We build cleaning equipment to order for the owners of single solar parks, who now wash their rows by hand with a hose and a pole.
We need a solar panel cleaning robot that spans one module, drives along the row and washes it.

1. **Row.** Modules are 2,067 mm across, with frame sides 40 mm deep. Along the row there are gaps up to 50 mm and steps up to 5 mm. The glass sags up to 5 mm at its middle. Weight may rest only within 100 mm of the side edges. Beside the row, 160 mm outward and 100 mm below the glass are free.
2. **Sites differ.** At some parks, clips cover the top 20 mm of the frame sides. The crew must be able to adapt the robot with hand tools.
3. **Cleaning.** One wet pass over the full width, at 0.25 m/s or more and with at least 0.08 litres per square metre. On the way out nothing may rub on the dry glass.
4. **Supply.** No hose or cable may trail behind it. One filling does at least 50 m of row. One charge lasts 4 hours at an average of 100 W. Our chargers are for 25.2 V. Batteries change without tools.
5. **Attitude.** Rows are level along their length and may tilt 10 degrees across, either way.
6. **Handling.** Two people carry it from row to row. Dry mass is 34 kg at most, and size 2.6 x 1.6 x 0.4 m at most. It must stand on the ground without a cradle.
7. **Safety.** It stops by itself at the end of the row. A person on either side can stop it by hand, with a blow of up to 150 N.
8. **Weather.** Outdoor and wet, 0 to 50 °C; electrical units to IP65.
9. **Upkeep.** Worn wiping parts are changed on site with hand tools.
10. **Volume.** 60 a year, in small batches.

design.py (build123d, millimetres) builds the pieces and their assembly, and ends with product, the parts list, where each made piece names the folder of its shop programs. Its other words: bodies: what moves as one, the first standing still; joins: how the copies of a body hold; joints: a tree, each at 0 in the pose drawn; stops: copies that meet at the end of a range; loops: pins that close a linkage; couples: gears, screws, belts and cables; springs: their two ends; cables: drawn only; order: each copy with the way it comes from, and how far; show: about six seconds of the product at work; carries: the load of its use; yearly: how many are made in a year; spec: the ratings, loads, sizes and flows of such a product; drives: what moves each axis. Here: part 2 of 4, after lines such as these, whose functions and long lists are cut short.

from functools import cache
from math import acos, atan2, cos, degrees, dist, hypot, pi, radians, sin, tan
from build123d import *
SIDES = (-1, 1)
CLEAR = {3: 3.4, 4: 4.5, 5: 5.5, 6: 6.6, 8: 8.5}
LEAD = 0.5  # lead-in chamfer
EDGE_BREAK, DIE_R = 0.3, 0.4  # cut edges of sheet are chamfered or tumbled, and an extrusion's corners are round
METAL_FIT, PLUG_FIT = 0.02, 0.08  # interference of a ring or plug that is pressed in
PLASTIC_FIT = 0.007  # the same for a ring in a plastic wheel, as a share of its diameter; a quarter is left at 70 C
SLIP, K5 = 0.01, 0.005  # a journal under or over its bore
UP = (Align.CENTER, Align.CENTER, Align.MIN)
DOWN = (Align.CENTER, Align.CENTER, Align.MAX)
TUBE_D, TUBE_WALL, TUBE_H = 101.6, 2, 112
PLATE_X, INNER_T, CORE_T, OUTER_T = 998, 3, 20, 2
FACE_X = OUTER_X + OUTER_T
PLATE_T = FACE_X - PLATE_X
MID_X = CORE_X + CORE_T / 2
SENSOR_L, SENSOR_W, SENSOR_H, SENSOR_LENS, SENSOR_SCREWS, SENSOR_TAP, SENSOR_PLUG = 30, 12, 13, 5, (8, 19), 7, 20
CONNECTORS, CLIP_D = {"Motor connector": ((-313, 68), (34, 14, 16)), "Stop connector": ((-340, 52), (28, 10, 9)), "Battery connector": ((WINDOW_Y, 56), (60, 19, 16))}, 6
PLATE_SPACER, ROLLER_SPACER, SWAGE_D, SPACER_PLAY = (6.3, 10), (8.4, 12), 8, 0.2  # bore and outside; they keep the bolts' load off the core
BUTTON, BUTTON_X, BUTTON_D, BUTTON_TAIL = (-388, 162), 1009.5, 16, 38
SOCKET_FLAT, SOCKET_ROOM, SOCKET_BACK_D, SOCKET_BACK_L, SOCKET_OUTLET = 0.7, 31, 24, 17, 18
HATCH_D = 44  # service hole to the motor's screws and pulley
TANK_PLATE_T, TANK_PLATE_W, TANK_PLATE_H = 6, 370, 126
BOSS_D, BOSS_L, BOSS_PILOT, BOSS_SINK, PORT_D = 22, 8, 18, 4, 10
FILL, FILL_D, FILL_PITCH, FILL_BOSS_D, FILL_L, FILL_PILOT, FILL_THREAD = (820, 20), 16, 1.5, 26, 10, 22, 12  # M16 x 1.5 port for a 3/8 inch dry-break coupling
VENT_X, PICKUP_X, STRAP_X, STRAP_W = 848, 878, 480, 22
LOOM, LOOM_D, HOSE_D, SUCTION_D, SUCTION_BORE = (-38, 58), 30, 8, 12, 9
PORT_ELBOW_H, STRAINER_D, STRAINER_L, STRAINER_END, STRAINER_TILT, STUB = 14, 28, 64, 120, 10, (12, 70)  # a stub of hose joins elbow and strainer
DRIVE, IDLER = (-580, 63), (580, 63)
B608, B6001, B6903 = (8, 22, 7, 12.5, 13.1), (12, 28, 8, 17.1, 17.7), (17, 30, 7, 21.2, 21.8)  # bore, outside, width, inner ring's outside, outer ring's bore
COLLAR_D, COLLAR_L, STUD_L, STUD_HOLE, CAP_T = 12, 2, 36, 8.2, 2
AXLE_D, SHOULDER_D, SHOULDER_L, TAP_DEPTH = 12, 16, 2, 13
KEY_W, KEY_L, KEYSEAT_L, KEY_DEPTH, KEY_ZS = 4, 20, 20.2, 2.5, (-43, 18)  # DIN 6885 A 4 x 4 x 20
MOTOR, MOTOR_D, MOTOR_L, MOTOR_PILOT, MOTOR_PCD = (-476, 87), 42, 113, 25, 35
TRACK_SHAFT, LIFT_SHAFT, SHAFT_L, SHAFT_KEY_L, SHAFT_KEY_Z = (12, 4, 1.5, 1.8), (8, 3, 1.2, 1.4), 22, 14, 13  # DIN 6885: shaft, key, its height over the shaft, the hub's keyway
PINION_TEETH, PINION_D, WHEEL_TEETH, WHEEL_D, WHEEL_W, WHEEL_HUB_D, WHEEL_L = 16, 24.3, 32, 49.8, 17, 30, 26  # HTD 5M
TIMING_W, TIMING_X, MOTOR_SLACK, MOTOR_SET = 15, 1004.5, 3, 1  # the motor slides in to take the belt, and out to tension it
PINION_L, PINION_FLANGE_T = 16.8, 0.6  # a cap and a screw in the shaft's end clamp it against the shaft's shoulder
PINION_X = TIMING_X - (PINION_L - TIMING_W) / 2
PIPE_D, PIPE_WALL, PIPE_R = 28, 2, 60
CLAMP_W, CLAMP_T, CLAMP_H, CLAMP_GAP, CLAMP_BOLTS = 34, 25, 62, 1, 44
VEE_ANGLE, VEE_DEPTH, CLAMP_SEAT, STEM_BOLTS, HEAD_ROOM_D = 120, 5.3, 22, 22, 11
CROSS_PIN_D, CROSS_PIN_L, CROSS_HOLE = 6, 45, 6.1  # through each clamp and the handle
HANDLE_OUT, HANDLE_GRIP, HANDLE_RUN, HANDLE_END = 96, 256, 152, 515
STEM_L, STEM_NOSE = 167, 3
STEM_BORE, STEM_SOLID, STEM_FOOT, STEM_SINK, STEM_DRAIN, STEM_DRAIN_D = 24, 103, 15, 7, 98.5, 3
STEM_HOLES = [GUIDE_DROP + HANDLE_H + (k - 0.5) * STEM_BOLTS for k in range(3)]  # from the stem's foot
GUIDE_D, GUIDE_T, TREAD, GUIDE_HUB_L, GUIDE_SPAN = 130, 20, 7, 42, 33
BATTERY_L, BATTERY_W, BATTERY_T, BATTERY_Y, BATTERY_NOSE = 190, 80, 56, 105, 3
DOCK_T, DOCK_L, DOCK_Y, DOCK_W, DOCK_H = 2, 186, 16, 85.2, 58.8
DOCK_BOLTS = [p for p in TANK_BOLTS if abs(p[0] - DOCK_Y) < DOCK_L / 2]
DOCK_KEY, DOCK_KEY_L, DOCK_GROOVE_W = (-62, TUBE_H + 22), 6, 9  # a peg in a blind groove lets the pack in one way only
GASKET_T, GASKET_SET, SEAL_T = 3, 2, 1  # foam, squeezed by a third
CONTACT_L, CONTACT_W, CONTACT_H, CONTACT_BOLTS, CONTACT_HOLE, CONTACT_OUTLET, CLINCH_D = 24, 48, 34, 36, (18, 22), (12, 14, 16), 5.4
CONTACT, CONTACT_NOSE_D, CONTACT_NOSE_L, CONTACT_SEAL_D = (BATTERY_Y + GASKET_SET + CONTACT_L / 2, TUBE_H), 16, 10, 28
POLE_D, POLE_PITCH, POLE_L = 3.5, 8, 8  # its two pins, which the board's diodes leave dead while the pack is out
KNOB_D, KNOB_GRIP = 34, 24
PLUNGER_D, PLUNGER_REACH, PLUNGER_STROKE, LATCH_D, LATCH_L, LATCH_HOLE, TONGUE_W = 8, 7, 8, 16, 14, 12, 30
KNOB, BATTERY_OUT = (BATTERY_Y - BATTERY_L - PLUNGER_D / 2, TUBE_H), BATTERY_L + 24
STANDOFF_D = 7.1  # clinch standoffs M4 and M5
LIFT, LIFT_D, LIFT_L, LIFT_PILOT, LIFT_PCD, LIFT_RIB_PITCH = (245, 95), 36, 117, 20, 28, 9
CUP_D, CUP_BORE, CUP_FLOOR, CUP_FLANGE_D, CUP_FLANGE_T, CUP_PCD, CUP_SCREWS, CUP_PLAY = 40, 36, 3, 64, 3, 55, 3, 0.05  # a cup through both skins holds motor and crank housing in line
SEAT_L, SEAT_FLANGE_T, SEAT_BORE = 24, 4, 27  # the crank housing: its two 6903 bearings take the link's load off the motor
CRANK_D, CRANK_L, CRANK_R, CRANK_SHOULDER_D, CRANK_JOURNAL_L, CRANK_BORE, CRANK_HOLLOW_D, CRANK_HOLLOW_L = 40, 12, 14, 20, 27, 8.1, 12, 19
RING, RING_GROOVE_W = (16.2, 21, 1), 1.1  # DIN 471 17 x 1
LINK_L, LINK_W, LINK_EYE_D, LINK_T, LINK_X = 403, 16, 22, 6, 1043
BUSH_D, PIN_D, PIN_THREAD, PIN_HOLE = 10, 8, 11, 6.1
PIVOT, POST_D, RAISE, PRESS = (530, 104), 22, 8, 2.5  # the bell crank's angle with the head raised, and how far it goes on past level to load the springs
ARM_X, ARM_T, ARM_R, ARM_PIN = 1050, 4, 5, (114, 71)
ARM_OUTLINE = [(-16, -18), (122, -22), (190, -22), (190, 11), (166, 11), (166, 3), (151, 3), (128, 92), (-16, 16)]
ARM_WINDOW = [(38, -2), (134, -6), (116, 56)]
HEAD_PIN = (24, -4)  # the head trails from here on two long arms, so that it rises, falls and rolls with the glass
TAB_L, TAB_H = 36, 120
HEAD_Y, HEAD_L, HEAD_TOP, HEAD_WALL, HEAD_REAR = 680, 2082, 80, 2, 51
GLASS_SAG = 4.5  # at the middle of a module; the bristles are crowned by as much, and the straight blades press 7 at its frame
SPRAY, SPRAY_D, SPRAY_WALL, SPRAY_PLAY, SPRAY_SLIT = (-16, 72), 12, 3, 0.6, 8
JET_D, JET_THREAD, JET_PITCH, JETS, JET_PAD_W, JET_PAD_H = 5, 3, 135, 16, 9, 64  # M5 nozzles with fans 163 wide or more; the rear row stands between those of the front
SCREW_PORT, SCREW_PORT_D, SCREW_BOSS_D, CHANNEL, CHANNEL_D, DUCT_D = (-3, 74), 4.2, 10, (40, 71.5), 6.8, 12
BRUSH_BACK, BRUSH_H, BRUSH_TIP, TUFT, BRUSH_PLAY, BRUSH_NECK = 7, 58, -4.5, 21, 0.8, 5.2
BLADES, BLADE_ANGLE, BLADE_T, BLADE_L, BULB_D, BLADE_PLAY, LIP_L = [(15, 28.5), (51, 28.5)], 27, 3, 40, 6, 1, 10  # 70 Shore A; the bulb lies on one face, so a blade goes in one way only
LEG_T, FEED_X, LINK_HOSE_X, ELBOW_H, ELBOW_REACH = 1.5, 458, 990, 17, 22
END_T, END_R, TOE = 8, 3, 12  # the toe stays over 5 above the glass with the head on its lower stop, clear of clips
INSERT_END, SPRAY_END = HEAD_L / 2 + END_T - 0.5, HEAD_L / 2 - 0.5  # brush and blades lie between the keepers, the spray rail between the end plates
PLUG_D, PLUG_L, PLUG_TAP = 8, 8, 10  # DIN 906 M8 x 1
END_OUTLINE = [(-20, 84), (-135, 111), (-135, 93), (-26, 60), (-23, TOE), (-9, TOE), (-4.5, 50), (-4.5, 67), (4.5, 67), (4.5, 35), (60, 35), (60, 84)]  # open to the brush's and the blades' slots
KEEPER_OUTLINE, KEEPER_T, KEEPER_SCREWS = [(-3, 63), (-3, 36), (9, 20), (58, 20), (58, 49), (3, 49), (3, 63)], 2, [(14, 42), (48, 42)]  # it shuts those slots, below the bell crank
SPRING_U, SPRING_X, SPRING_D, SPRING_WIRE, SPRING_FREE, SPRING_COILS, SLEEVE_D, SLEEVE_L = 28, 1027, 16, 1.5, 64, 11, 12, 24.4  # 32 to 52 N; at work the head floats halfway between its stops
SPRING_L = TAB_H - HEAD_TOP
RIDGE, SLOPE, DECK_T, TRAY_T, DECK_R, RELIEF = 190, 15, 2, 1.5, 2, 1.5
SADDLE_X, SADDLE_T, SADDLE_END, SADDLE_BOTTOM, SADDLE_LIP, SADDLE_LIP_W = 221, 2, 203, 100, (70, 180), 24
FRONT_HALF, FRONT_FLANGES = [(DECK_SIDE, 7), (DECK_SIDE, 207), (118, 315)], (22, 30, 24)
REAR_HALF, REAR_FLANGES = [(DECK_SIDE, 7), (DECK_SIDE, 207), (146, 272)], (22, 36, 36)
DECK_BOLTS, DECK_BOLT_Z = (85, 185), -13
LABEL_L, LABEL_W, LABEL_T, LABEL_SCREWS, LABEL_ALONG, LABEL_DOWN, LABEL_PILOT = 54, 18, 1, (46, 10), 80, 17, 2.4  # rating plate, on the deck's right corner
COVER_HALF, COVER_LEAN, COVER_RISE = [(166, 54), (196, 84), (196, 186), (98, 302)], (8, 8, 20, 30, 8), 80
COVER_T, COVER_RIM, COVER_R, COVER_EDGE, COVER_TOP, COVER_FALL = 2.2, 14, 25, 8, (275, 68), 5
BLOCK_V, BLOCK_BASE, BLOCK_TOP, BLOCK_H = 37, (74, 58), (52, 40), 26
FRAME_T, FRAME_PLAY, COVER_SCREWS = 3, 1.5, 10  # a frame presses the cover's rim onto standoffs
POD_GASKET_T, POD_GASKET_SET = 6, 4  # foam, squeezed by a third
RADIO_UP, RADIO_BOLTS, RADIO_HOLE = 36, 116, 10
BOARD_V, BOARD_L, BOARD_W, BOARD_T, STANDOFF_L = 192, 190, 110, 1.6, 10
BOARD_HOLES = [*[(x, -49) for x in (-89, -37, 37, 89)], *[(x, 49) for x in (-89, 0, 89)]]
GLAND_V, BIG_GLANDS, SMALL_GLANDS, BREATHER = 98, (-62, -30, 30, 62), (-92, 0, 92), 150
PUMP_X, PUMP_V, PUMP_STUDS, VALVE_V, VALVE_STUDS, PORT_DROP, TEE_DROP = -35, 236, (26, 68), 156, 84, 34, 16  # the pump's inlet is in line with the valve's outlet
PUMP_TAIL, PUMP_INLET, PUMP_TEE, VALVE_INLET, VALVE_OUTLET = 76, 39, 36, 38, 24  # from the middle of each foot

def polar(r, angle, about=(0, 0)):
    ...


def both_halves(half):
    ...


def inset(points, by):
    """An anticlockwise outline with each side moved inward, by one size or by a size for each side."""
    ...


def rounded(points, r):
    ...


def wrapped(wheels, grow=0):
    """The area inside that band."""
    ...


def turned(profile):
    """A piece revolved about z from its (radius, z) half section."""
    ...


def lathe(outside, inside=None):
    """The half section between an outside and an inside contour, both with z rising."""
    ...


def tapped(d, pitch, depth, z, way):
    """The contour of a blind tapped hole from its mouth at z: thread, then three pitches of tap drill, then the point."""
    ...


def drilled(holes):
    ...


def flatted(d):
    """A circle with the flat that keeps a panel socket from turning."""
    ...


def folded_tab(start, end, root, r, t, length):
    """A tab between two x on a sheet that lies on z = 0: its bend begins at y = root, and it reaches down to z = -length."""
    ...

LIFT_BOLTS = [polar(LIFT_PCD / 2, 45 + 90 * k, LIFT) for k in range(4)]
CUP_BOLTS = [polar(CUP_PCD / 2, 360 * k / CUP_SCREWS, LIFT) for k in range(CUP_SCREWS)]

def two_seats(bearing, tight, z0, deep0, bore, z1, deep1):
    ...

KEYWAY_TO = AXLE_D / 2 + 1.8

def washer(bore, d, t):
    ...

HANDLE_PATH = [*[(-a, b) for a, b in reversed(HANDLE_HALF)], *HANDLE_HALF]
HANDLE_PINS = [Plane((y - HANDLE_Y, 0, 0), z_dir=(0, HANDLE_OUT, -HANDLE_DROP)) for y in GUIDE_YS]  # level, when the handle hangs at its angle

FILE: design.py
@cache
def make_handle():
    with BuildPart() as handle:
        with BuildLine() as path:
            FilletPolyline(*HANDLE_PATH, radius=PIPE_R)
        with BuildSketch(Plane.YZ.offset(-HANDLE_END)):
            Circle(PIPE_D / 2)
            Circle(PIPE_D / 2 - PIPE_WALL, mode=Mode.SUBTRACT)
        sweep(path=path.wire())
        with Locations(*HANDLE_PINS):
            Cylinder(CROSS_HOLE / 2, CROSS_PIN_L, mode=Mode.SUBTRACT)
    return handle.part


CLAMP_HOLES, STEM_SCREWS = [[(0, k * span / 2) for k in SIDES] for span in (CLAMP_BOLTS, STEM_BOLTS)]
CROSS_DEPTH = (CROSS_PIN_L - CLAMP_GAP) / 2 + 1


def clamp_blank():
    """x along the row, y up, z from the split face to the back."""
    with BuildPart(mode=Mode.PRIVATE) as blank:
        Box(CLAMP_T, CLAMP_H, CLAMP_W, align=UP)
        with Locations((0, 0, -CLAMP_GAP / 2)):
            Cylinder(PIPE_D / 2, CLAMP_T, rotation=(0, 90, 0), mode=Mode.SUBTRACT)
    return blank.part


@cache
def make_clamp_base():
    with BuildPart() as base:
        add(clamp_blank())
        with Locations(*CLAMP_HOLES):  # M6, from both faces
            Cylinder(3, CLAMP_W, align=UP, mode=Mode.SUBTRACT)
        Cylinder(CROSS_PIN_D / 2, CLAMP_W, align=UP, mode=Mode.SUBTRACT)
    return base.part


@cache
def make_clamp_cap():
    half = VEE_DEPTH * tan(radians(VEE_ANGLE / 2))
    with BuildPart() as cap:
        add(clamp_blank())
        with BuildSketch(Plane.XZ):  # the stem lies in the vee
            Polygon((-half, CLAMP_W), (0, CLAMP_W - VEE_DEPTH), (half, CLAMP_W), align=None)
        extrude(amount=CLAMP_H / 2, both=True, mode=Mode.SUBTRACT)
        with Locations(*[(*spot, CLAMP_W) for spot in CLAMP_HOLES]):
            CounterBoreHole(CLEAR[6] / 2, HEAD_ROOM_D / 2, CLAMP_W - CLAMP_SEAT)
        with Locations(*STEM_SCREWS):  # M6
            Cylinder(3, CLAMP_W, align=UP, mode=Mode.SUBTRACT)
        add(turned([(0, 0), (CROSS_HOLE / 2, 0), (CROSS_HOLE / 2, CROSS_DEPTH), (0, CROSS_DEPTH + CROSS_HOLE / 2 * tan(radians(31)))]), mode=Mode.SUBTRACT)
    return cap.part


STEM_OUT = [(COLLAR_D / 2, 0), (COLLAR_D / 2, STEM_NOSE), (PIPE_D / 2 - LEAD, STEM_NOSE), (PIPE_D / 2, STEM_NOSE + LEAD), (PIPE_D / 2, STEM_L - LEAD), (PIPE_D / 2 - LEAD, STEM_L)]
STEM_IN = [*tapped(8, 1.25, STEM_FOOT, 0, 1), (0, STEM_SOLID - STEM_BORE / 2 * tan(radians(31))), (STEM_BORE / 2, STEM_SOLID), (STEM_BORE / 2, STEM_L)]


@cache
def make_guide_stem():
    with BuildPart() as stem:
        add(turned(lathe(STEM_OUT, STEM_IN)))
        with Locations(*[Plane((-PIPE_D / 2, 0, z), z_dir=(-1, 0, 0)) for z in STEM_HOLES]):  # for two heights of the wheel
            CounterBoreHole(CLEAR[6] / 2, HEAD_ROOM_D / 2, STEM_SINK, PIPE_D)
        with Locations(Plane((0, 0, STEM_DRAIN), z_dir=(1, 0, 0))):
            Cylinder(STEM_DRAIN_D / 2, PIPE_D, align=UP, mode=Mode.SUBTRACT)
    return stem.part


SPACER_L = GUIDE_SPAN - 2 * B608[2]


@cache
def make_wheel_spacer():
    return washer(CLEAR[8], COLLAR_D, SPACER_L)


@cache
def make_wheel_core():
    r, b = GUIDE_D / 2 - TREAD, B608[1] * (1 - PLASTIC_FIT) / 2
    with BuildPart() as core:
        add(turned([(b, 0), (17, 0), (17, -8), (r - 4, -8), (r - 4, 0), (r, 0), (r, -GUIDE_T), (r - 4, -GUIDE_T), (r - 4, -12), (24, -12), (17, -GUIDE_T - 4), (13.5, -GUIDE_HUB_L),
                    (b, -GUIDE_HUB_L), (b, B608[2] - GUIDE_SPAN), (9, B608[2] - GUIDE_SPAN), (9, -B608[2]), (b, -B608[2])]))
        with BuildSketch(Plane.XY.offset(-1)):
            with PolarLocations((r + 13) / 2, 6):
                Rectangle(r - 17, 3)
        extrude(amount=2 - GUIDE_T)
    return core.part


@cache
def make_wheel_tread():
    r = GUIDE_D / 2
    return turned([(r - TREAD, 0), (r - 1.5, 0), (r, -1.5), (r, 1.5 - GUIDE_T), (r - 1.5, -GUIDE_T), (r - TREAD, -GUIDE_T)])


# ---------------------------------------------------------------- batteries

DOCK_HOLES = [(d, [(y - DOCK_Y, h - TUBE_H)]) for d, (y, h) in ((LATCH_HOLE, KNOB), (STANDOFF_D, DOCK_KEY))]


def dock_tongue():
    """The piece of the holder's web that reaches past the pack and carries the plunger."""
    with BuildSketch(mode=Mode.PRIVATE) as tongue:
        with Locations(((KNOB[0] - DOCK_Y) / 2, 0)):
            SlotCenterToCenter(DOCK_Y - KNOB[0], TONGUE_W)
    return tongue.sketch


@cache
def make_battery_holder():
    half, t = DOCK_W / 2 - DOCK_T / 2, DOCK_T / 2
    with BuildPart() as holder:
        with BuildSketch(Plane.YZ):
            with BuildLine():
                FilletPolyline((-TANK_PLATE_H / 2, t), (-half, t), (-half, DOCK_H - t), (half, DOCK_H - t), (half, t), (TANK_PLATE_H / 2, t), radius=DECK_R + t)
            trace(line_width=DOCK_T)
        extrude(amount=DOCK_L / 2, both=True)
        extrude(Pos(0, 0, DOCK_H - DOCK_T) * dock_tongue(), DOCK_T, dir=(0, 0, 1))
        extrude(drilled([*DOCK_HOLES, (CLEAR[5], [(y - DOCK_Y, h - TUBE_H) for y, h in DOCK_BOLTS])]), DOCK_H, dir=(0, 0, 1), mode=Mode.SUBTRACT)
    return holder.part


@cache
def make_battery_latch():
    """z = 0 on the holder's outside."""
    bore, shank = PLUNGER_D / 2 + 0.05, (LATCH_HOLE + PLUG_FIT) / 2
    return turned(lathe([(shank - 0.3, -DOCK_T), (shank, 0.3 - DOCK_T), (shank, 0), (LATCH_D / 2, 0), (LATCH_D / 2, LATCH_L)], [(bore, -DOCK_T), (bore, LATCH_L)]))


@cache
def make_battery_knob():
    r, pin, tip, skirt = KNOB_D / 2, PLUNGER_D / 2, -DOCK_T - PLUNGER_REACH, LATCH_D / 2 + 0.5
    return turned([(0, tip), (pin - 1, tip), (pin, tip + 1), (pin, LATCH_L), (skirt, LATCH_L), (skirt, 1), (r - 1, 1), (r, 2), (r, KNOB_GRIP - 1), (r - 2, KNOB_GRIP + 1), (0, KNOB_GRIP + 1)])


@cache
def make_battery():
    groove = DOCK_KEY_L - (DOCK_H - BATTERY_T) + LEAD
    with BuildPart() as pack:
        Box(BATTERY_L, BATTERY_W, BATTERY_T, align=(Align.MAX, Align.CENTER, Align.MIN))
        fillet(pack.edges().filter_by(Axis.X), 5)
        chamfer(pack.faces().sort_by(Axis.X)[-1].edges(), BATTERY_NOSE)
        with BuildSketch(Plane.XY.offset(BATTERY_T)):
            with Locations((0, DOCK_KEY[1] - TUBE_H)):
                SlotCenterToCenter(2 * (BATTERY_Y - DOCK_KEY[0] + 2), DOCK_GROOVE_W)
        extrude(amount=-groove, mode=Mode.SUBTRACT)
        with Locations(Plane((0, 0, CONTACT_H / 2), z_dir=(-1, 0, 0))):
            Cylinder(CONTACT_NOSE_D / 2 + 0.4, CONTACT_NOSE_L, align=UP, mode=Mode.SUBTRACT)
        with Locations(*[Plane((0, k * POLE_PITCH / 2, CONTACT_H / 2), z_dir=(-1, 0, 0)) for k in SIDES]):
            Cylinder(POLE_D / 2, CONTACT_NOSE_L + POLE_L, align=UP, mode=Mode.SUBTRACT)
    return pack.part


@cache
def make_battery_socket():
    with BuildPart() as socket:
        Box(CONTACT_L, CONTACT_W, CONTACT_H, align=UP)
        with Locations(Plane((-CONTACT_L / 2, 0, CONTACT_H / 2), z_dir=(-1, 0, 0))):
            Cylinder(CONTACT_NOSE_D / 2, CONTACT_NOSE_L, align=UP)
        chamfer(socket.faces().sort_by(Axis.X)[0].edges(), 1.5)
        Box(*CONTACT_OUTLET, align=DOWN)  # its leads are moulded in here
        with GridLocations(0, CONTACT_BOLTS, 1, 2):
            Cylinder(CLEAR[4] / 2, CONTACT_H, align=UP, mode=Mode.SUBTRACT)
    return socket.part


@cache
def make_battery_gasket():
    return washer(CONTACT_NOSE_D, CONTACT_SEAL_D, GASKET_T)


# ---------------------------------------------------------------- head lift

def swung(point, angle):
    """A point of a bell crank, given from its pivot, when that is raised by angle."""
    return polar(hypot(*point), degrees(atan2(point[1], point[0])) + angle, PIVOT)


def crank_angle(angle):
    pin = swung(ARM_PIN, angle)
    reach = dist(pin, LIFT)
    return degrees(atan2(pin[1] - LIFT[1], pin[0] - LIFT[0]) + acos((reach**2 + CRANK_R**2 - LINK_L**2) / (2 * reach * CRANK_R)))


CRANK_UP = crank_angle(RAISE)
STROKE = round(CRANK_UP - crank_angle(-PRESS))
CRANK_PIN, LINK_PIN = polar(CRANK_R, CRANK_UP, LIFT), swung(ARM_PIN, RAISE)
CUP_RIM, CUP_L = CUP_FLANGE_D / 2, PLATE_T + CUP_FLANGE_T  # z = 0 on the motor's face
CUP_OUT = [(CUP_D / 2 - LEAD, 0), (CUP_D / 2, LEAD), (CUP_D / 2, PLATE_T), (CUP_RIM, PLATE_T), (CUP_RIM, CUP_L)]
CUP_IN = [((LIFT_PILOT + CUP_PLAY) / 2, 0), ((LIFT_PILOT + CUP_PLAY) / 2, CUP_FLOOR), (CUP_BORE / 2, CUP_FLOOR), (CUP_BORE / 2, CUP_L - LEAD), (CUP_BORE / 2 + LEAD, CUP_L)]
CUP_HOLES, FLOOR_HOLES = [[(y - LIFT[0], h - LIFT[1]) for y, h in bolts] for bolts in (CUP_BOLTS, LIFT_BOLTS)]
SEAT_SPIGOT = (CUP_BORE - CUP_PLAY) / 2  # z = 0 on the outer bearing's face, for the housing and the crank
SEAT_OUT = [(SEAT_SPIGOT - LEAD, -SEAT_L), (SEAT_SPIGOT, LEAD - SEAT_L), (SEAT_SPIGOT, -SEAT_FLANGE_T), (CUP_RIM, -SEAT_FLANGE_T), (CUP_RIM, -LEAD), (CUP_RIM - LEAD, 0)]
SEAT_IN = two_seats(B6903, METAL_FIT, -SEAT_L, B6903[2], SEAT_BORE, 0, B6903[2])
CRANK_JOURNAL, RING_GROOVE = (B6903[0] + K5) / 2, (-SEAT_L - RING_GROOVE_W, -SEAT_L)
CRANK_OUT = [(CRANK_JOURNAL - LEAD, -CRANK_JOURNAL_L), (CRANK_JOURNAL, LEAD - CRANK_JOURNAL_L), (CRANK_JOURNAL, 0), (CRANK_SHOULDER_D / 2, 0), (CRANK_SHOULDER_D / 2, 1),
             (CRANK_D / 2 - LEAD, 1), (CRANK_D / 2, 1 + LEAD), (CRANK_D / 2, CRANK_L - LEAD), (CRANK_D / 2 - LEAD, CRANK_L)]
CRANK_KEY_W, CRANK_KEYWAY_TO, CRANK_FLOOR = LIFT_SHAFT[1], LIFT_SHAFT[0] / 2 + LIFT_SHAFT[3], CRANK_L - CRANK_HOLLOW_L
CRANK_IN = [(CRANK_BORE / 2 + LEAD, -CRANK_JOURNAL_L), (CRANK_BORE / 2, LEAD - CRANK_JOURNAL_L), (CRANK_BORE / 2, CRANK_FLOOR - (CRANK_HOLLOW_D - CRANK_BORE) / 2 * tan(radians(31))),
            (CRANK_HOLLOW_D / 2, CRANK_FLOOR), (CRANK_HOLLOW_D / 2, CRANK_L)]
POST_L = ARM_X - 1 - FACE_X
POST_OUT = [(POST_D / 2 - LEAD, 0), (POST_D / 2, LEAD), (POST_D / 2, POST_L - LEAD), (POST_D / 2 - LEAD, POST_L)]


@cache
def make_motor_cup():
    with BuildPart() as cup:
        add(turned(lathe(CUP_OUT, CUP_IN)))
        extrude(drilled([(CLEAR[3], FLOOR_HOLES), (CLEAR[4], CUP_HOLES)]), CUP_L, dir=(0, 0, 1), mode=Mode.SUBTRACT)
    return cup.part


@cache
def make_crank_housing():
    with BuildPart() as housing:
        add(turned(lathe(SEAT_OUT, SEAT_IN)))
        with Locations(*CUP_HOLES):
            Cylinder(CLEAR[4] / 2, SEAT_FLANGE_T, align=DOWN, mode=Mode.SUBTRACT)
    return housing.part


CRANK_SPACER_D, CRANK_SPACER_L = B6903[0] + 0.2, SEAT_L - 2 * B6903[2]


@cache
def make_crank_spacer():  # between the inner rings, so that one anvil backs both while the crank is pressed in
    return washer(CRANK_SPACER_D, CRANK_SHOULDER_D, CRANK_SPACER_L)


@cache
def make_lift_crank():
    """The motor's keyed shaft slides in its bore, and only turns it."""
    with BuildPart() as crank:
        add(turned(lathe(CRANK_OUT, CRANK_IN)))
        with Locations((0, 0, RING_GROOVE[0])):
            add(washer(RING[0], CRANK_D, RING_GROOVE_W), mode=Mode.SUBTRACT)
        Box(CRANK_KEYWAY_TO, CRANK_KEY_W, CRANK_JOURNAL_L, align=(Align.MIN, Align.CENTER, Align.MAX), mode=Mode.SUBTRACT)
        with Locations((-CRANK_R, 0)):  # M6 for the pin
            Cylinder(3, CRANK_L, align=UP, mode=Mode.SUBTRACT)
    return crank.part


@cache
def make_lift_link():
    eyes = [(0, 0), (LINK_L, 0)]
    with BuildPart() as link:
        with BuildSketch() as blank:
            Rectangle(LINK_L, LINK_W, align=(Align.MIN, Align.CENTER))
            add(drilled([(LINK_EYE_D, eyes)]))
            fillet([v for v in blank.vertices() if abs(v.Y) > 1], LINK_W)
            add(drilled([(BUSH_D, eyes)]), mode=Mode.SUBTRACT)
        extrude(amount=LINK_T)
    return link.part


@cache
def make_pivot_post():
    return turned(lathe(POST_OUT, [(3, 0), (3, POST_L)]))


TAB_FROM, TAB_TO, TAB_ROOT = ARM_OUTLINE[4][0], ARM_OUTLINE[3][0], ARM_OUTLINE[3][1]
TAB_SLOT, TAB_SLOT_L, TAB_SLOT_W = (HEAD_Y + SPRING_U - PIVOT[0] - 1, SPRING_X - ARM_X), 9, 6


def arm_sketch():
    with BuildSketch(mode=Mode.PRIVATE) as arm:
        Polygon(*ARM_OUTLINE, align=None)
        fillet([v for v in arm.vertices() if abs(v.Y - TAB_ROOT) > 0.1], 7)
        add([rounded(ARM_WINDOW, 8), drilled([(BUSH_D, [(0, 0), HEAD_PIN]), (PIN_HOLE, [ARM_PIN])])], mode=Mode.SUBTRACT)
    return arm.sketch


@cache
def make_right_bell_crank():
    with BuildPart() as arm:
        extrude(arm_sketch(), ARM_T, dir=(0, 0, 1))
        add(folded_tab(TAB_FROM, TAB_TO, TAB_ROOT, ARM_R, ARM_T, TAB_L))
        with BuildSketch(Plane.XZ.offset(-TAB_ROOT - ARM_R)):
            with Locations(TAB_SLOT):
                SlotOverall(TAB_SLOT_L, TAB_SLOT_W)
        extrude(amount=-ARM_T, mode=Mode.SUBTRACT)
    return arm.part


@cache
def make_left_bell_crank():
    return mirror(make_right_bell_crank(), Plane.XY)


# ---------------------------------------------------------------- head

RAIL_JETS, DUCT_JETS = [[JET_PITCH * (k - (count - 1) / 2) for k in range(count)] for count in (JETS, JETS - 1)]
HEAD_EYE = (PIVOT[0] + HEAD_PIN[0] - HEAD_Y, PIVOT[1] + HEAD_PIN[1])
JET_ANGLE = 255
BLADE_WAY = BLADE_ANGLE - 90


BULB = (0, (BLADE_T - BULB_D) / 2)  # along and across a blade, whose rear face is flat
BLADE_SEATS = [Location(root, BLADE_WAY) for root in BLADES]


def outer_corners(face):
    """The vertices at which the outline is sharp and convex: most of a small ring round them lies in the air."""
    ring = [Vector(polar(DIE_R / 4, angle)) for angle in range(5, 360, 30)]
    return [v for v in face.outer_wire().vertices() if sum(face.is_inside(Vector(v) + step) for step in ring) < len(ring) / 2 - 1]


def holder_section():
    """The slots have room for an extrusion's tolerances. Each blade lies against a lip, which backs it at work."""
    under, bore, rail = HEAD_TOP - HEAD_WALL, BULB_D + BLADE_PLAY, (SPRAY[0], SPRAY[1] - SPRAY_PLAY / 2)
    bores = [tuple((blade * Pos(BULB)).position)[:2] for blade in BLADE_SEATS]
    with BuildSketch(mode=Mode.PRIVATE) as section:
        with Locations((SPRAY[0], under)):
            Rectangle(HEAD_REAR - SPRAY[0], HEAD_WALL, align=Align.MIN)
        for u, h in bores:
            with Locations((u, h)):
                Rectangle(LEG_T, under - h, align=(Align.CENTER, Align.MIN))
        with Locations(*[blade * Pos(0, BLADE_T / 2) for blade in BLADE_SEATS]):
            Rectangle(LIP_L, LEG_T, align=Align.MIN)
        with Locations((0, BRUSH_H - LEG_T)):
            Rectangle(BRUSH_BACK + BRUSH_PLAY + 2 * LEG_T, BRUSH_BACK + BRUSH_PLAY + 2 * LEG_T, align=(Align.CENTER, Align.MIN))
        with Locations((SCREW_PORT[0], BRUSH_H)):
            Rectangle(HEAD_WALL, under - BRUSH_H, align=(Align.CENTER, Align.MIN))
        with Locations((CHANNEL[0], JET_PAD_H)):
            Rectangle(JET_PAD_W, under - JET_PAD_H, align=(Align.CENTER, Align.MIN))
        with Locations((SPRAY[0], under)):
            Rectangle(SCREW_PORT[0] - SPRAY[0], SCREW_BOSS_D - 1, align=(Align.MIN, Align.MAX))
        add(drilled([(SPRAY_D + SPRAY_PLAY + 2 * HEAD_WALL, [rail]), (SCREW_BOSS_D, [SCREW_PORT]), (DUCT_D, [CHANNEL]), (bore + 2 * LEG_T, bores)]))
        add(drilled([(SPRAY_D + SPRAY_PLAY, [rail]), (SCREW_PORT_D, [SCREW_PORT]), (CHANNEL_D, [CHANNEL]), (bore, bores)]), mode=Mode.SUBTRACT)
        with Locations(Location(SPRAY, JET_ANGLE)):
            Rectangle(SPRAY_D, SPRAY_SLIT, align=(Align.MIN, Align.CENTER), mode=Mode.SUBTRACT)
        with Locations(*[blade * Pos(0, BLADE_T / 2) for blade in BLADE_SEATS]):
            Rectangle(2 * LIP_L, BLADE_T + BLADE_PLAY, align=(Align.MIN, Align.MAX), mode=Mode.SUBTRACT)
        with Locations((0, BRUSH_H)):
            Rectangle(BRUSH_BACK + BRUSH_PLAY, BRUSH_BACK + BRUSH_PLAY, align=(Align.CENTER, Align.MIN), mode=Mode.SUBTRACT)
            Rectangle(BRUSH_NECK, 3 * HEAD_WALL, mode=Mode.SUBTRACT)
        fillet(outer_corners(section.face()), DIE_R)
    return section.sketch


RAIL_FEEDS, DUCT_FEEDS = (FEED_X, LINK_HOSE_X), (-FEED_X, LINK_HOSE_X)  # each row has its own hose from the pump, and a link evens them out
HOLDER_TAP = 14


@cache
def make_head_holder():
    with BuildPart() as holder:
        with BuildSketch(Plane.YZ):
            add(holder_section())
        extrude(amount=HEAD_L / 2, both=True)
        for s in SIDES:
            with Locations(Plane((s * HEAD_L / 2, *SCREW_PORT), z_dir=(-s, 0, 0))):
                Cylinder(2.5, HOLDER_TAP, align=UP, mode=Mode.SUBTRACT)
            with Locations(Plane((s * HEAD_L / 2, *CHANNEL), z_dir=(-s, 0, 0))):
                Cylinder(4, HOLDER_TAP, align=UP, mode=Mode.SUBTRACT)
        with Locations(*[(s * SPRING_X, SPRING_U, HEAD_TOP) for s in SIDES], *[(x, SPRAY[0], HEAD_TOP) for x in RAIL_FEEDS]):
            Cylinder(CLEAR[5] / 2, 3 * HEAD_WALL, align=DOWN, mode=Mode.SUBTRACT)
        with Locations(*[(x, *CHANNEL) for x in DUCT_FEEDS]):  # M5 push-in fittings
            Cylinder(2.5, HEAD_TOP - CHANNEL[1], align=UP, mode=Mode.SUBTRACT)
        with Locations(*[(x, *CHANNEL) for x in DUCT_JETS]):
            Cylinder(JET_D / 2, CHANNEL[1] - JET_PAD_H, align=DOWN, mode=Mode.SUBTRACT)
    return holder.part

@cache
def make_spray_rail():
    with BuildPart() as rail:
        with BuildSketch(Plane.YZ):
            Circle(SPRAY_D / 2)
            Circle(SPRAY_D / 2 - SPRAY_WALL, mode=Mode.SUBTRACT)
        extrude(amount=SPRAY_END, both=True)
        with Locations(*[Plane((s * SPRAY_END, 0, 0), z_dir=(-s, 0, 0)) for s in SIDES]):
            add(turned([(0, 0), *tapped(PLUG_D, 1, PLUG_TAP, 0, 1)]), mode=Mode.SUBTRACT)
        with Locations(*[(x, 0, 0) for x in RAIL_FEEDS]):  # M5 push-in fittings
            Cylinder(2.5, SPRAY_D, align=UP, mode=Mode.SUBTRACT)
        with Locations(*[Plane((x, 0, 0), z_dir=(0, *polar(1, JET_ANGLE))) for x in RAIL_JETS]):
            Cylinder(JET_D / 2, SPRAY_D, align=UP, mode=Mode.SUBTRACT)
    return rail.part


def blade_section():
    with BuildSketch(mode=Mode.PRIVATE) as section:
        with Locations(BULB):
            Circle(BULB_D / 2)
        Rectangle(BLADE_L, BLADE_T, align=(Align.MIN, Align.CENTER))
    return section.sketch


def crown(end, low, rise):
    """What lies beyond an arc that runs from low at both ends to low + rise at the middle."""
    beyond = low + 2 * rise
    with BuildSketch(mode=Mode.PRIVATE) as scrap:
        with BuildLine():
            ThreePointArc((-end, low), (0, low + rise), (end, low))
            Polyline((end, low), (end, beyond), (-end, beyond), (-end, low))
        make_face()
    return scrap.sketch


@cache
def make_squeegee():
    """Its wiping edge stays as it comes from the die."""
    with BuildPart() as blade:
        with BuildSketch(Plane.YZ):
            add(blade_section())
        extrude(amount=INSERT_END, both=True)
    return blade.part


@cache
def make_strip_brush():
    """Its bristles are drawn as solid tufts"""
    end, root, low = INSERT_END, BRUSH_H - 4, BRUSH_TIP - GLASS_SAG - 1
    count = int(HEAD_L / TUFT) - 1
    partings = [TUFT * (k - (count - 1) / 2) for k in range(count)]
    tips = [p for x in partings for p in ((x - 4, low), (x + 4, root), (x + 4.3, root), (x - 3.5, low))]
    with BuildPart() as brush:
        with BuildSketch(Plane.XZ):
            Polygon((-end, low), *tips, (end, low), (end, BRUSH_H), (-end, BRUSH_H), align=None)
            add(crown(end, BRUSH_TIP, -GLASS_SAG), mode=Mode.SUBTRACT)
        extrude(amount=BRUSH_BACK / 2 - 1.3, both=True)
        with Locations((0, 0, BRUSH_H)):
            Box(2 * end, BRUSH_BACK, BRUSH_BACK, align=UP)
    return brush.part


@cache
def make_insert_keeper():
    with BuildPart() as keeper:
        with BuildSketch():
            add(rounded(KEEPER_OUTLINE, 2))
            add(drilled([(CLEAR[4], KEEPER_SCREWS)]), mode=Mode.SUBTRACT)
        extrude(amount=KEEPER_T)
    return keeper.part


END_SCREWS = [(SCREW_PORT, 5, 11.2), (CHANNEL, 8, 17.9)]


def head_end(way):
    """way: the side of the plate that faces outward."""
    with BuildPart() as plate:
        with BuildSketch():
            add(rounded(END_OUTLINE, END_R))
            add(drilled([(6, [HEAD_EYE]), (4, KEEPER_SCREWS)]), mode=Mode.SUBTRACT)  # M6 and M4
        extrude(amount=way * END_T)
        for spot, d, head in END_SCREWS:
            with Locations(Plane((*spot, way * END_T), z_dir=(0, 0, way))):
                CounterSinkHole(CLEAR[d] / 2, head / 2, END_T, 90)
    return plate.part


@cache
def make_right_head_end():
    return head_end(1)


@cache
def make_left_head_end():
    return head_end(-1)


@cache
def make_spring_sleeve():
    return washer(5, SLEEVE_D, SLEEVE_L)


@cache
def make_head_spring():
    return washer(SPRING_D - 2 * SPRING_WIRE, SPRING_D, SPRING_L)


# ---------------------------------------------------------------- pod

def flanges(half, depths):
    """Each folded edge of a deck: its two ends and its depth. The edge at the ridge stays plain."""
    corners = both_halves(half)
    for a, b, depth in zip(corners, corners[1:], (*depths, *depths[-2::-1])):
        along = (Vector(b) - Vector(a)).normalized()
        yield Vector(a) + along * RELIEF, Vector(b) - along * RELIEF, depth


def label_seat():
    """On the outside of the front deck's right corner flange, with y up."""
    a, b, _ = list(flanges(FRONT_HALF, FRONT_FLANGES))[3]
    along = (b - a).normalized()
    outward = Vector(along.Y, -along.X)
    return Plane(a + along * LABEL_ALONG + outward * (DECK_R + DECK_T) - (0, 0, LABEL_DOWN), x_dir=along, z_dir=outward)


LABEL_HOLES = [(a * LABEL_SCREWS[0] / 2, b * LABEL_SCREWS[1] / 2) for a in SIDES for b in SIDES]


def deck(half, depths, holes, t):
    out = DECK_R + DECK_T
    with BuildPart() as sheet:
        with BuildSketch():
            Polygon(*both_halves(half), align=None)
            if holes:
                add(drilled(holes), mode=Mode.SUBTRACT)
        extrude(amount=-t)
        for a, b, depth in flanges(half, depths):
            along = (b - a).normalized()
            with BuildSketch(Plane(b, x_dir=(along.Y, -along.X, 0), z_dir=-along)):
                with BuildLine():
                    RadiusArc((0, 0), (out, -out), out)
                    Polyline((out, -out), (out, -depth), (out - t, -depth), (out - t, -out))
                    RadiusArc((0, -t), (out - t, -out), out - t)
                    Line((0, -t), (0, 0))
                make_face()
            extrude(amount=(b - a).length, dir=-along)
        with Locations(*[(0, v, DECK_BOLT_Z) for v in DECK_BOLTS]):
            Cylinder(CLEAR[5] / 2, 3 * SADDLE_X, rotation=(0, 90, 0), mode=Mode.SUBTRACT)
    return sheet.part


def cover_outline(out):
    """The foot of the cover's wall, moved outward."""
    return rounded(inset(COVER_BASE, -out), COVER_R + out)


COVER_BASE = both_halves(COVER_HALF)
BOLT_LINE = cover_outline(COVER_RIM / 2).wire()
BOLT_START = BOLT_LINE.param_at_point((0, COVER_HALF[3][1] + COVER_RIM / 2, 0))
COVER_BOLTS = [tuple(BOLT_LINE @ ((BOLT_START + (k + 0.5) / COVER_SCREWS) % 1))[:2] for k in range(COVER_SCREWS)]  # evenly spaced, with one on each side of the radio
STANDOFFS = [(x, BOARD_V + v) for x, v in BOARD_HOLES]
STUDS = [*[(a * PUMP_STUDS[0] / 2 - PUMP_X, PUMP_V + b * PUMP_STUDS[1] / 2) for a in SIDES for b in SIDES], *[(a * VALVE_STUDS / 2, VALVE_V) for a in SIDES]]
DECK_HOLES = [(STANDOFF_D, COVER_BOLTS), (4.2, STANDOFFS), (4, STUDS), (16.3, [(x, GLAND_V) for x in BIG_GLANDS]), (12.3, [(x, GLAND_V) for x in (*SMALL_GLANDS, BREATHER)])]


@cache
def make_front_deck():
    with BuildPart() as sheet:
        add(deck(FRONT_HALF, FRONT_FLANGES, DECK_HOLES, DECK_T))
        with BuildSketch(label_seat()):
            add(drilled([(LABEL_PILOT, LABEL_HOLES)]))
        extrude(amount=-DECK_T, mode=Mode.SUBTRACT)
    return sheet.part


@cache
def make_rating_plate():
    with BuildPart() as plate:
        with BuildSketch():
            RectangleRounded(LABEL_L, LABEL_W, 2)
            add(drilled([(CLEAR[3], LABEL_HOLES)]), mode=Mode.SUBTRACT)
        extrude(amount=LABEL_T)
    return plate.part


@cache
def make_rear_tray():
    return deck(REAR_HALF, REAR_FLANGES, [], TRAY_T)


COVER_LEANS = [*COVER_LEAN[:4], *COVER_LEAN[2::-1], COVER_LEAN[4]]
COVER_ROOF = Plane((0, *COVER_TOP), x_dir=(1, 0, 0), z_dir=(0, -sin(radians(COVER_FALL)), cos(radians(COVER_FALL))))
FRONT_WALL = Plane((0, COVER_HALF[3][1], 0), x_dir=(-1, 0, 0), z_dir=(0, COVER_RISE, COVER_LEAN[3]))


def cover_body(wall):
    """The solid under the cover's outside, or under a face that lies wall further in."""
    walls = [wall * hypot(1, lean / COVER_RISE) for lean in COVER_LEANS]
    with BuildPart(mode=Mode.PRIVATE) as body:
        for z, f in ((0, 0), (COVER_RISE, 1)):
            with BuildSketch(Plane.XY.offset(z)):
                add(rounded(inset(COVER_BASE, [w + f * lean for w, lean in zip(walls, COVER_LEANS)]), COVER_R - wall))
        loft(ruled=True)
        split(bisect_by=COVER_ROOF.offset(-wall), keep=Keep.BOTTOM)
        fillet(body.faces().sort_by(Axis.Z)[-1].edges(), COVER_EDGE - wall)
        for z in (-6, BLOCK_H - wall):
            size = [a + (b - a) * z / BLOCK_H - 2.15 * wall for a, b in zip(BLOCK_BASE, BLOCK_TOP)]
            with BuildSketch(COVER_ROOF.offset(z)):
                with Locations((0, -BLOCK_V)):
                    RectangleRounded(*size, 10 - wall)
        loft(ruled=True)
        fillet(body.faces().sort_by(Axis.Z)[-1].edges(), 5 - wall)
    return body.part


RADIO_HOLES = [(-RADIO_BOLTS / 2, CLEAR[4]), (0, RADIO_HOLE), (RADIO_BOLTS / 2, CLEAR[4])]


@cache
def make_pod_cover():
    outside, inside = cover_body(0), cover_body(COVER_T)
    with BuildPart() as cover:
        extrude(cover_outline(COVER_RIM), COVER_T, dir=(0, 0, 1))
        add(outside)
        add(inside, mode=Mode.SUBTRACT)
        with Locations(*COVER_BOLTS):
            Cylinder(CLEAR[4] / 2, COVER_T, align=UP, mode=Mode.SUBTRACT)
        for x, d in RADIO_HOLES:
            with Locations(FRONT_WALL.location * Pos(x, RADIO_UP)):
                Cylinder(d / 2, 4 * COVER_T, mode=Mode.SUBTRACT)
    return cover.part


@cache
def make_pod_gasket():
    with BuildPart() as gasket:
        with BuildSketch():
            add(cover_outline(COVER_RIM))
            add([cover_outline(-COVER_T), drilled([(STANDOFF_D + 0.1, COVER_BOLTS)])], mode=Mode.SUBTRACT)
        extrude(amount=POD_GASKET_T)
    return gasket.part


@cache
def make_cover_frame():
    with BuildPart() as frame:
        with BuildSketch():
            add(cover_outline(COVER_RIM))
            add([cover_outline(FRAME_PLAY), drilled([(CLEAR[4], COVER_BOLTS)])], mode=Mode.SUBTRACT)
        extrude(amount=FRAME_T)
    return frame.part


def radio_flange():
    return rounded(both_halves([(52, -29), (71, 0), (52, 29)]), 4)


@cache
def make_radio_gasket():
    with BuildPart() as gasket:
        with BuildSketch():
            add(radio_flange())
            add(drilled([(d, [(x, 0)]) for x, d in RADIO_HOLES]), mode=Mode.SUBTRACT)
        extrude(amount=GASKET_T)
    return gasket.part


@cache
def make_control_board():
    with BuildPart() as board:
        with BuildSketch():
            Rectangle(BOARD_L, BOARD_W)
            add(drilled([(3.2, BOARD_HOLES)]), mode=Mode.SUBTRACT)
        extrude(amount=BOARD_T)
    return board.part


# ---------------------------------------------------------------- bought units

def gearmotor(d, length, pilot, pcd, screw, shaft):
    """Face on z = 0, body below."""
    r = d / 2
    with BuildPart(mode=Mode.PRIVATE) as motor:
        add(turned([(0, -length), (r - 2, -length), (r, 2 - length), (r, 22 - length), (r - 0.7, 22 - length), (r - 0.7, -40), (r, -40), (r, 0), (pilot / 2, 0), (pilot / 2, 2),
                    (shaft / 2 + 0.03, 2), (shaft / 2 + 0.03, -12), (shaft / 2 + 2.5, -12), (shaft / 2 + 2.5, -16), (0, -16)]))
        with PolarLocations(pcd / 2, 4, 45):
            Cylinder(screw / 2, 9, align=DOWN, mode=Mode.SUBTRACT)
    return motor.part


@cache
def make_track_motor():
    return gearmotor(MOTOR_D, MOTOR_L, MOTOR_PILOT, MOTOR_PCD, 4, TRACK_SHAFT[0])


@cache
def make_lift_motor():
    with BuildPart() as motor:
        add(gearmotor(LIFT_D, LIFT_L, LIFT_PILOT, LIFT_PCD, 3, LIFT_SHAFT[0]))
        with Locations(*[(0, 0, -z) for z in range(16, LIFT_L - 5, LIFT_RIB_PITCH)]):  # grooves between the ribs of its case
            add(washer(LIFT_D - 4, LIFT_D + 1, LIFT_RIB_PITCH / 3), mode=Mode.SUBTRACT)
        with Locations((0, 0, -LIFT_L)):  # M12 for the plug
            Cylinder(6, 8, align=DOWN)
    return motor.part


@cache
def make_motor_shaft(size):
    """With the key that it is sold with, and the collar that keeps it in its gearhead."""
    d, key, height, _ = size
    with BuildPart() as shaft:
        add(turned(lathe([(d / 2 + 2, -15.9), (d / 2 + 2, -12.1), (d / 2 - 0.01, -12.1), (d / 2 - 0.01, SHAFT_L - LEAD), (d / 2 - LEAD, SHAFT_L)])))
        with BuildSketch(Plane.YZ):
            with Locations((0, SHAFT_KEY_Z)):
                SlotOverall(SHAFT_KEY_L, key, rotation=90)
        extrude(amount=d / 2 + height)
    return shaft.part


@cache
def make_track_shaft():
    """With a shoulder for its pulley, and an M5 centre hole."""
    with BuildPart() as shaft:
        add(make_motor_shaft(TRACK_SHAFT))
        with Locations((0, 0, PINION_X - PLATE_X)):
            Cylinder(SHOULDER_D / 2, INNER_T, align=DOWN)
        add(turned([(0, SHAFT_L), *tapped(5, 0.8, TAP_DEPTH, SHAFT_L, -1)]), mode=Mode.SUBTRACT)
    return shaft.part


def timing_blank(d, teeth):
    with BuildSketch(mode=Mode.PRIVATE) as blank:
        Circle(d / 2)
        with PolarLocations(d / 2 - 0.6, teeth):
            Circle(1.5, mode=Mode.SUBTRACT)
    return blank.sketch


def keyed_bore():
    with BuildSketch(mode=Mode.PRIVATE) as bore:
        Circle(AXLE_D / 2)
        Rectangle(KEYWAY_TO, KEY_W, align=(Align.MIN, Align.CENTER))
    return bore.sketch


@cache
def make_motor_pulley():
    with BuildPart() as pulley:
        extrude(timing_blank(PINION_D, PINION_TEETH), PINION_L, dir=(0, 0, 1))
        with Locations((0, 0, 0), (0, 0, PINION_L - PINION_FLANGE_T)):
            Cylinder(PINION_D / 2 + 2, PINION_FLANGE_T, align=UP)
        extrude(keyed_bore(), PINION_L, dir=(0, 0, 1), mode=Mode.SUBTRACT)
    return pulley.part


@cache
def make_axle_pulley():
    with BuildPart() as pulley:
        extrude(timing_blank(WHEEL_D, WHEEL_TEETH), WHEEL_W, dir=(0, 0, 1))
        Cylinder(WHEEL_HUB_D / 2, WHEEL_L, align=UP)
        extrude(keyed_bore(), WHEEL_L, dir=(0, 0, 1), mode=Mode.SUBTRACT)
    return pulley.part


@cache
def make_timing_belt():
    wheels = [(DRIVE, WHEEL_D / 2), (MOTOR, PINION_D / 2)]
    with BuildPart() as belt:
        with BuildSketch():
            add(wrapped(wheels, 1.7))
            add(wrapped(wheels), mode=Mode.SUBTRACT)
        extrude(amount=TIMING_W)
    return belt.part


@cache
def make_key():
    with BuildPart() as key:
        with BuildSketch(Plane.YZ):
            SlotOverall(KEY_L, KEY_W, rotation=90)
        extrude(amount=KEY_W)
    return key.part


@cache
def make_inner_ring(bearing):
    return washer(bearing[0], bearing[3], bearing[2])


@cache
def make_outer_ring(bearing):
    return washer(bearing[4], bearing[1], bearing[2])


@cache
def make_bush(t):
    """For an eye t thick."""
    return turned(lathe([(7.5, 0), (7.5, 1), (BUSH_D / 2, 1), (BUSH_D / 2, t + 1.5)], [(PIN_D / 2 + 0.03, 0), (PIN_D / 2 + 0.03, t + 1.5)]))


@cache
def make_shoulder_screw(t):
    """For a bushed eye t thick; z = 0 at the shoulder that seats."""
    top = t + 2
    with BuildPart() as screw:
        add(turned(lathe([(2.5, -PIN_THREAD), (3, LEAD - PIN_THREAD), (3, 0), (PIN_D / 2, 0), (PIN_D / 2, top), (6.5, top), (6.5, top + 5), (6, top + 5.5)])))
        with BuildSketch(Plane.XY.offset(top + 5.5)):
            RegularPolygon(2, 6, major_radius=False)
        extrude(amount=-3, mode=Mode.SUBTRACT)
    return screw.part


@cache
def make_plug(d, length):
    r = (d + PLUG_FIT) / 2
    return turned(lathe([(r - LEAD, -length), (r, LEAD - length), (r, 0)]))


@cache
def make_split_ring(bore, d, length):
    """A retaining ring, or a slotted pin."""
    with BuildPart() as ring:
        add(washer(bore, d, length))
        Box(d, d / 8, length, align=(Align.MIN, Align.CENTER, Align.MIN), mode=Mode.SUBTRACT)
    return ring.part


@cache
def make_rail_plug():
    with BuildPart() as plug:
        Cylinder(PLUG_D / 2, PLUG_L, align=DOWN)
        add(hexagon(4, -4, 4), mode=Mode.SUBTRACT)
    return plug.part


@cache
def make_grommet():
    """z = 0 on the outer skin's face. It is domed, and clears the pulley's screw."""
    r, back = HATCH_D / 2, -OUTER_T - 1.2
    return turned([(0, 4.5), (r / 2, 4), (r - 1.5, 0.5), (r - 1.5, back), (r - 0.3, back), (r + 0.7, -OUTER_T), (r, -OUTER_T), (r, 0), (r + 3, 0), (r + 2, 1.5), (r / 2, 5.5), (0, 6)])


@cache
def make_breather():
    with BuildPart() as vent:
        Cylinder(6, 8, align=DOWN)
        add(hexagon(17, 0, 3))
        Cylinder(8, 7, align=UP)
    return vent.part


@cache
def make_module_sensor():
    """Its lens at the origin, looking down; the body runs along x."""
    with BuildPart() as sensor:
        with Locations((-SENSOR_LENS, 0)):
            Box(SENSOR_L, SENSOR_W, SENSOR_H, align=(Align.MIN, Align.CENTER, Align.MIN))
        Cylinder(3, 0.5, align=UP, mode=Mode.SUBTRACT)
        with Locations(*[(a, 0) for a in SENSOR_SCREWS]):  # M3
            Cylinder(1.5, SENSOR_TAP, align=UP, mode=Mode.SUBTRACT)
        with Locations((SENSOR_PLUG, 0, SENSOR_H)):  # M8 for the plug
            Cylinder(4, 6, align=UP)
    return sensor.part


@cache
def make_angle_plug(thread, screwed, d, height, reach):
    """A moulded right-angle plug: its ring opens at z = 0, and its lead leaves along x, 4 under its top."""
    with BuildPart() as plug:
        Cylinder(d / 2, height, align=UP)
        with Locations(Plane((0, 0, height - 4), x_dir=(0, 1, 0), z_dir=(1, 0, 0))):
            Cylinder(3.5, reach, align=UP)
            Cylinder(2, reach, align=UP, mode=Mode.SUBTRACT)
        Cylinder(thread / 2, screwed, align=UP, mode=Mode.SUBTRACT)
    return plug.part


@cache
def make_lift_plug():
    return turned([(6, 0), (7.5, 0), (7.5, 11), (6.5, 11), (6.5, 22), (4, 30), (2.5, 30), (2.5, 7), (6, 7)])


@cache
def make_connector(length, width, t):
    """A mated pair, with z = 0 on the sheet that its clip snaps into."""
    r = CLIP_D / 2 - 0.1
    with BuildPart() as pair:
        Box(length, width, t, align=UP)
        fillet(pair.edges().filter_by(Axis.X), 2)
        add(turned([(0, 0), (r, 0), (r, -OUTER_T), (r + 0.5, -OUTER_T), (r - 1, -OUTER_T - 2), (0, -OUTER_T - 2)]))
        with Locations((0, 0, -LEAD)):
            Box(2, 2 * CLIP_D, 2 * OUTER_T, align=DOWN, mode=Mode.SUBTRACT)
    return pair.part


@cache
def make_plate_spacer():
    (bore, d), shank = PLATE_SPACER, SWAGE_D / 2 + METAL_FIT
    return turned(lathe([(shank - 0.3, -INNER_T), (shank, 0.3 - INNER_T), (shank, 0), (d / 2, 0), (d / 2, CORE_T - LEAD), (d / 2 - LEAD, CORE_T)], [(bore / 2, -INNER_T), (bore / 2, CORE_T)]))


@cache
def make_pin(d, length):
    r, end = d / 2, d / 10
    return turned(lathe([(r - end, 0), (r, end), (r, length - end), (r - end, length)]))


@cache
def make_stop_switch():
    with BuildPart() as switch:
        add(turned([(0, -BUTTON_TAIL), (6.5, -BUTTON_TAIL), (6.5, 0), (16, 0), (16, 16), (6.05, 16), (6.05, 4), (0, 4)]))
        extrude(flatted(BUTTON_D), 16, dir=(0, 0, -1))
    return switch.part


@cache
def make_stop_mushroom():
    with BuildPart() as head:
        with BuildSketch(Plane.XZ):
            with BuildLine():
                Polyline((0, 32), (0, 4), (6, 4), (6, 19), (18, 19), (18, 24))
                ThreePointArc((18, 24), (10, 30), (0, 32))
            make_face()
        revolve(axis=Axis.Z)
    return head.part


@cache
def make_panel_socket(d):
    """z = 0 on the inner skin's face. It goes in from behind, where its leads leave the moulding to both sides."""
    with BuildPart() as socket:
        with BuildSketch(Plane.XY.offset(-INNER_T)):
            add(flatted(d))
        extrude(amount=INNER_T + 15)
        with Locations((0, 0, -INNER_T)):
            Cylinder(SOCKET_BACK_D / 2, SOCKET_BACK_L, align=DOWN)
        with Locations((0, 0, PLATE_X - MID_X)):
            Box(2 * SOCKET_OUTLET, 14, 10)
    return socket.part


@cache
def make_cable_plug(d):
    r = d / 2
    return turned([(r, 5), (r + 4, 5), (r + 4, 24), (r + 2.5, 24), (r + 2.5, 48), (r + 3.5, 48), (r + 3.5, 58), (r - 2, 68), (0, 68), (0, 15), (r, 15)])


def hexagon(across, z, height):
    with BuildPart(mode=Mode.PRIVATE) as prism:
        with BuildSketch(Plane.XY.offset(z)):
            RegularPolygon(across / 2, 6, major_radius=False)
        extrude(amount=height)
    return prism.part


@cache
def make_fill_coupling():
    with BuildPart() as coupling:
        add(turned(lathe([(FILL_D / 2, -FILL_THREAD), (FILL_D / 2, 0), (7, 0), (7, 18), (5.5, 19), (5.5, 22), (7, 23), (7, 28), (5.5, 32)])))
        add(hexagon(22, 0, 8))
        Cylinder(4, 6 * FILL_THREAD, mode=Mode.SUBTRACT)
    return coupling.part


@cache
def make_relief_valve():
    with BuildPart() as valve:
        add(turned(lathe([(FILL_D / 2, -FILL_THREAD), (FILL_D / 2, 0), (10, 0), (10, 26), (8, 28)])))
        add(hexagon(22, 0, 8))
        Cylinder(5, FILL_THREAD, align=DOWN, mode=Mode.SUBTRACT)
        with Locations((0, 0, 16)):
            Cylinder(3.5, 2 * FILL_D, rotation=(0, 90, 0), mode=Mode.SUBTRACT)
    return valve.part


@cache
def make_nozzle():
    """z = 0 at its seat; the fan spreads along x."""
    with BuildPart() as nozzle:
        Cylinder(JET_D / 2, JET_THREAD, align=DOWN)
        Cylinder(3.25, 3, align=UP)
        add(hexagon(7, 3, 4))
        add(turned(lathe([(1.25, -JET_THREAD), (1.25, 5), (0.25, 5.5), (0.25, 7)])), mode=Mode.SUBTRACT)
        with Locations((0, 0, 7)):
            Box(9, 0.8, 1, align=DOWN, mode=Mode.SUBTRACT)
    return nozzle.part


@cache
def make_elbow(thread, screwed, d, height, reach, hose=HOSE_D):
    """A push-in elbow: thread below z = 0, outlet along +x."""
    with BuildPart() as elbow:
        Cylinder(thread / 2, screwed, align=DOWN)
        add(hexagon(d, 0, 4))
        Cylinder(d / 2 - 0.2, height + d / 2, align=UP)
        with Locations(Plane((0, 0, height), z_dir=(1, 0, 0))):
            Cylinder(d / 2 - 0.6, reach, align=UP)
            Cylinder(thread * 0.3 - 0.1, reach, align=UP, mode=Mode.SUBTRACT)
            with Locations((0, 0, d / 2 + 1.5)):
                Cylinder(hose / 2, reach, align=UP, mode=Mode.SUBTRACT)
        with Locations((0, 0, -screwed)):
            Cylinder(thread * 0.3, screwed + height + thread * 0.4, align=UP, mode=Mode.SUBTRACT)
    return elbow.part


@cache
def make_drain_plug():
    with BuildPart() as plug:
        Cylinder(PORT_D / 2, 8, align=DOWN)
        add(hexagon(14, 0, 5))
    return plug.part


@cache
def make_strainer():
    """z = 0 on the axis of the pickup elbow."""
    start, r = STRAINER_END - STRAINER_L, STRAINER_D / 2
    return turned(lathe([(r - 4, start), (r, start + 4), (r, STRAINER_END - 4), (r - 4, STRAINER_END)],
                        [(SUCTION_D / 2, start), (SUCTION_D / 2, STUB[1]), (SUCTION_BORE / 2, STUB[1]), (SUCTION_BORE / 2, STRAINER_END)]))


@cache
def make_strap():
    wheels = [((0, TUBE_H), TUBE_D / 2), (LOOM, LOOM_D / 2 + 0.3)]
    with BuildPart() as strap:
        with BuildSketch():
            add(wrapped(wheels, 1.5))
            add(wrapped(wheels), mode=Mode.SUBTRACT)
        extrude(amount=STRAP_W)
    return strap.part


@cache
def make_pump():
    with BuildPart() as pump:
        with BuildSketch():
            RectangleRounded(PUMP_STUDS[0] + 16, PUMP_STUDS[1] + 14, 5)
            with GridLocations(*PUMP_STUDS, 2, 2):
                Circle(CLEAR[4] / 2, mode=Mode.SUBTRACT)
        extrude(amount=3)
        with Locations(Plane((-PUMP_TAIL, 0, 25), z_dir=(1, 0, 0))):
            Cylinder(23, PUMP_TAIL - PUMP_X, align=UP)
        with Locations((-PUMP_X, 0, 25)):
            Box(42, 54, 48)
        for drop, d, reach in ((PORT_DROP, SUCTION_D, PUMP_INLET), (TEE_DROP, HOSE_D, PUMP_TEE)):
            with Locations(Plane((-PUMP_X, 0, drop), z_dir=(0, -1, 0))):
                Cylinder(d / 2, reach, align=UP)
        with Locations((-PUMP_X, -PUMP_TEE, TEE_DROP)):
            Cylinder(4.5, 28, rotation=(0, 90, 0))
    return pump.part


@cache
def make_valve():
    with BuildPart() as valve:
        with BuildSketch():
            RectangleRounded(VALVE_STUDS + 12, 26, 4)
            with GridLocations(VALVE_STUDS, 0, 2, 1):
                Circle(CLEAR[4] / 2, mode=Mode.SUBTRACT)
        extrude(amount=3)
        with BuildSketch():
            SlotOverall(54, 24)
        extrude(amount=PORT_DROP)
        with Locations((0, 0, PORT_DROP)):
            Box(56, 26, 20)
            Cylinder(SUCTION_D / 2, 2 * VALVE_INLET, rotation=(0, 90, 0))
            Cylinder(SUCTION_D / 2, VALVE_OUTLET, rotation=(-90, 0, 0), align=UP)
    return valve.part


@cache
def make_radio():
    with BuildPart() as radio:
        with BuildSketch():
            add(radio_flange())
            with GridLocations(RADIO_BOLTS, 0, 2, 1):
                Circle(CLEAR[4] / 2, mode=Mode.SUBTRACT)
        extrude(amount=3)
        with BuildSketch():
            RectangleRounded(100, 56, 4)
        extrude(amount=12)
        fillet(radio.edges().group_by(Axis.Z)[-1], 2)
    return radio.part


@cache
def make_antenna():
    with BuildPart() as patch:
        Box(25, 25, 7, align=DOWN)
    return patch.part


# ---------------------------------------------------------------- standard fasteners, all stainless

HEADS = {"ISO4762": {5: (8.5, 5), 6: (10, 6), 8: (13, 8)}, "ISO7380": {3: (5.7, 1.65), 4: (7.6, 2.2), 5: (9.5, 2.75), 6: (10.5, 3.3)}}
NUTS = {4: (7, 3.2, 5), 5: (8, 4.7, 6.2), 6: (10, 5.2, 7), 8: (13, 6.8, 9.2), 10: (16, 8.4, 11.4)}


@cache
def make_screw(kind, d, length):
    r, top = d / 2, 0
    head = [(r, 0)]
    if kind == "ISO10642":
        head = [(r, -0.62 * d), (1.12 * d - 0.02, 0)]
    elif kind in HEADS:
        across, top = HEADS[kind][d]
        head += [(across / 2, 0), (across / 2, 0.9 * top), (0.45 * across, top)] if kind == "ISO4762" else [(across / 2, 0), (across / 2, 0.15 * top), (0.41 * across, 0.6 * top), (0.2 * across, top)]
    with BuildPart() as screw:
        add(turned(lathe([(0.76 * r, -length), (r, 0.1 * d - length), *head])))
        add(hexagon(d * (0.75 if kind == "ISO4762" else 0.5), top - 0.4 * d, d), mode=Mode.SUBTRACT)
    return screw.part


@cache
def make_tapping_screw(d, length):
    return turned(lathe([(0.1 * d, -length), (d / 2, 0.8 * d - length), (d / 2, 0), (0.945 * d, 0), (0.945 * d, 0.48 * d), (0.63 * d, 0.83 * d)]))


@cache
def make_nut(d, across=None, height=None):
    """A nylon-insert nut, or a plain one of the sizes given."""
    with BuildPart() as nut:
        add(hexagon(across or NUTS[d][0], 0, height or NUTS[d][1]))
        if not across:
            Cylinder(0.46 * NUTS[d][0], NUTS[d][2], align=UP)
        Cylinder(d / 2, 4 * d, mode=Mode.SUBTRACT)
    return nut.part
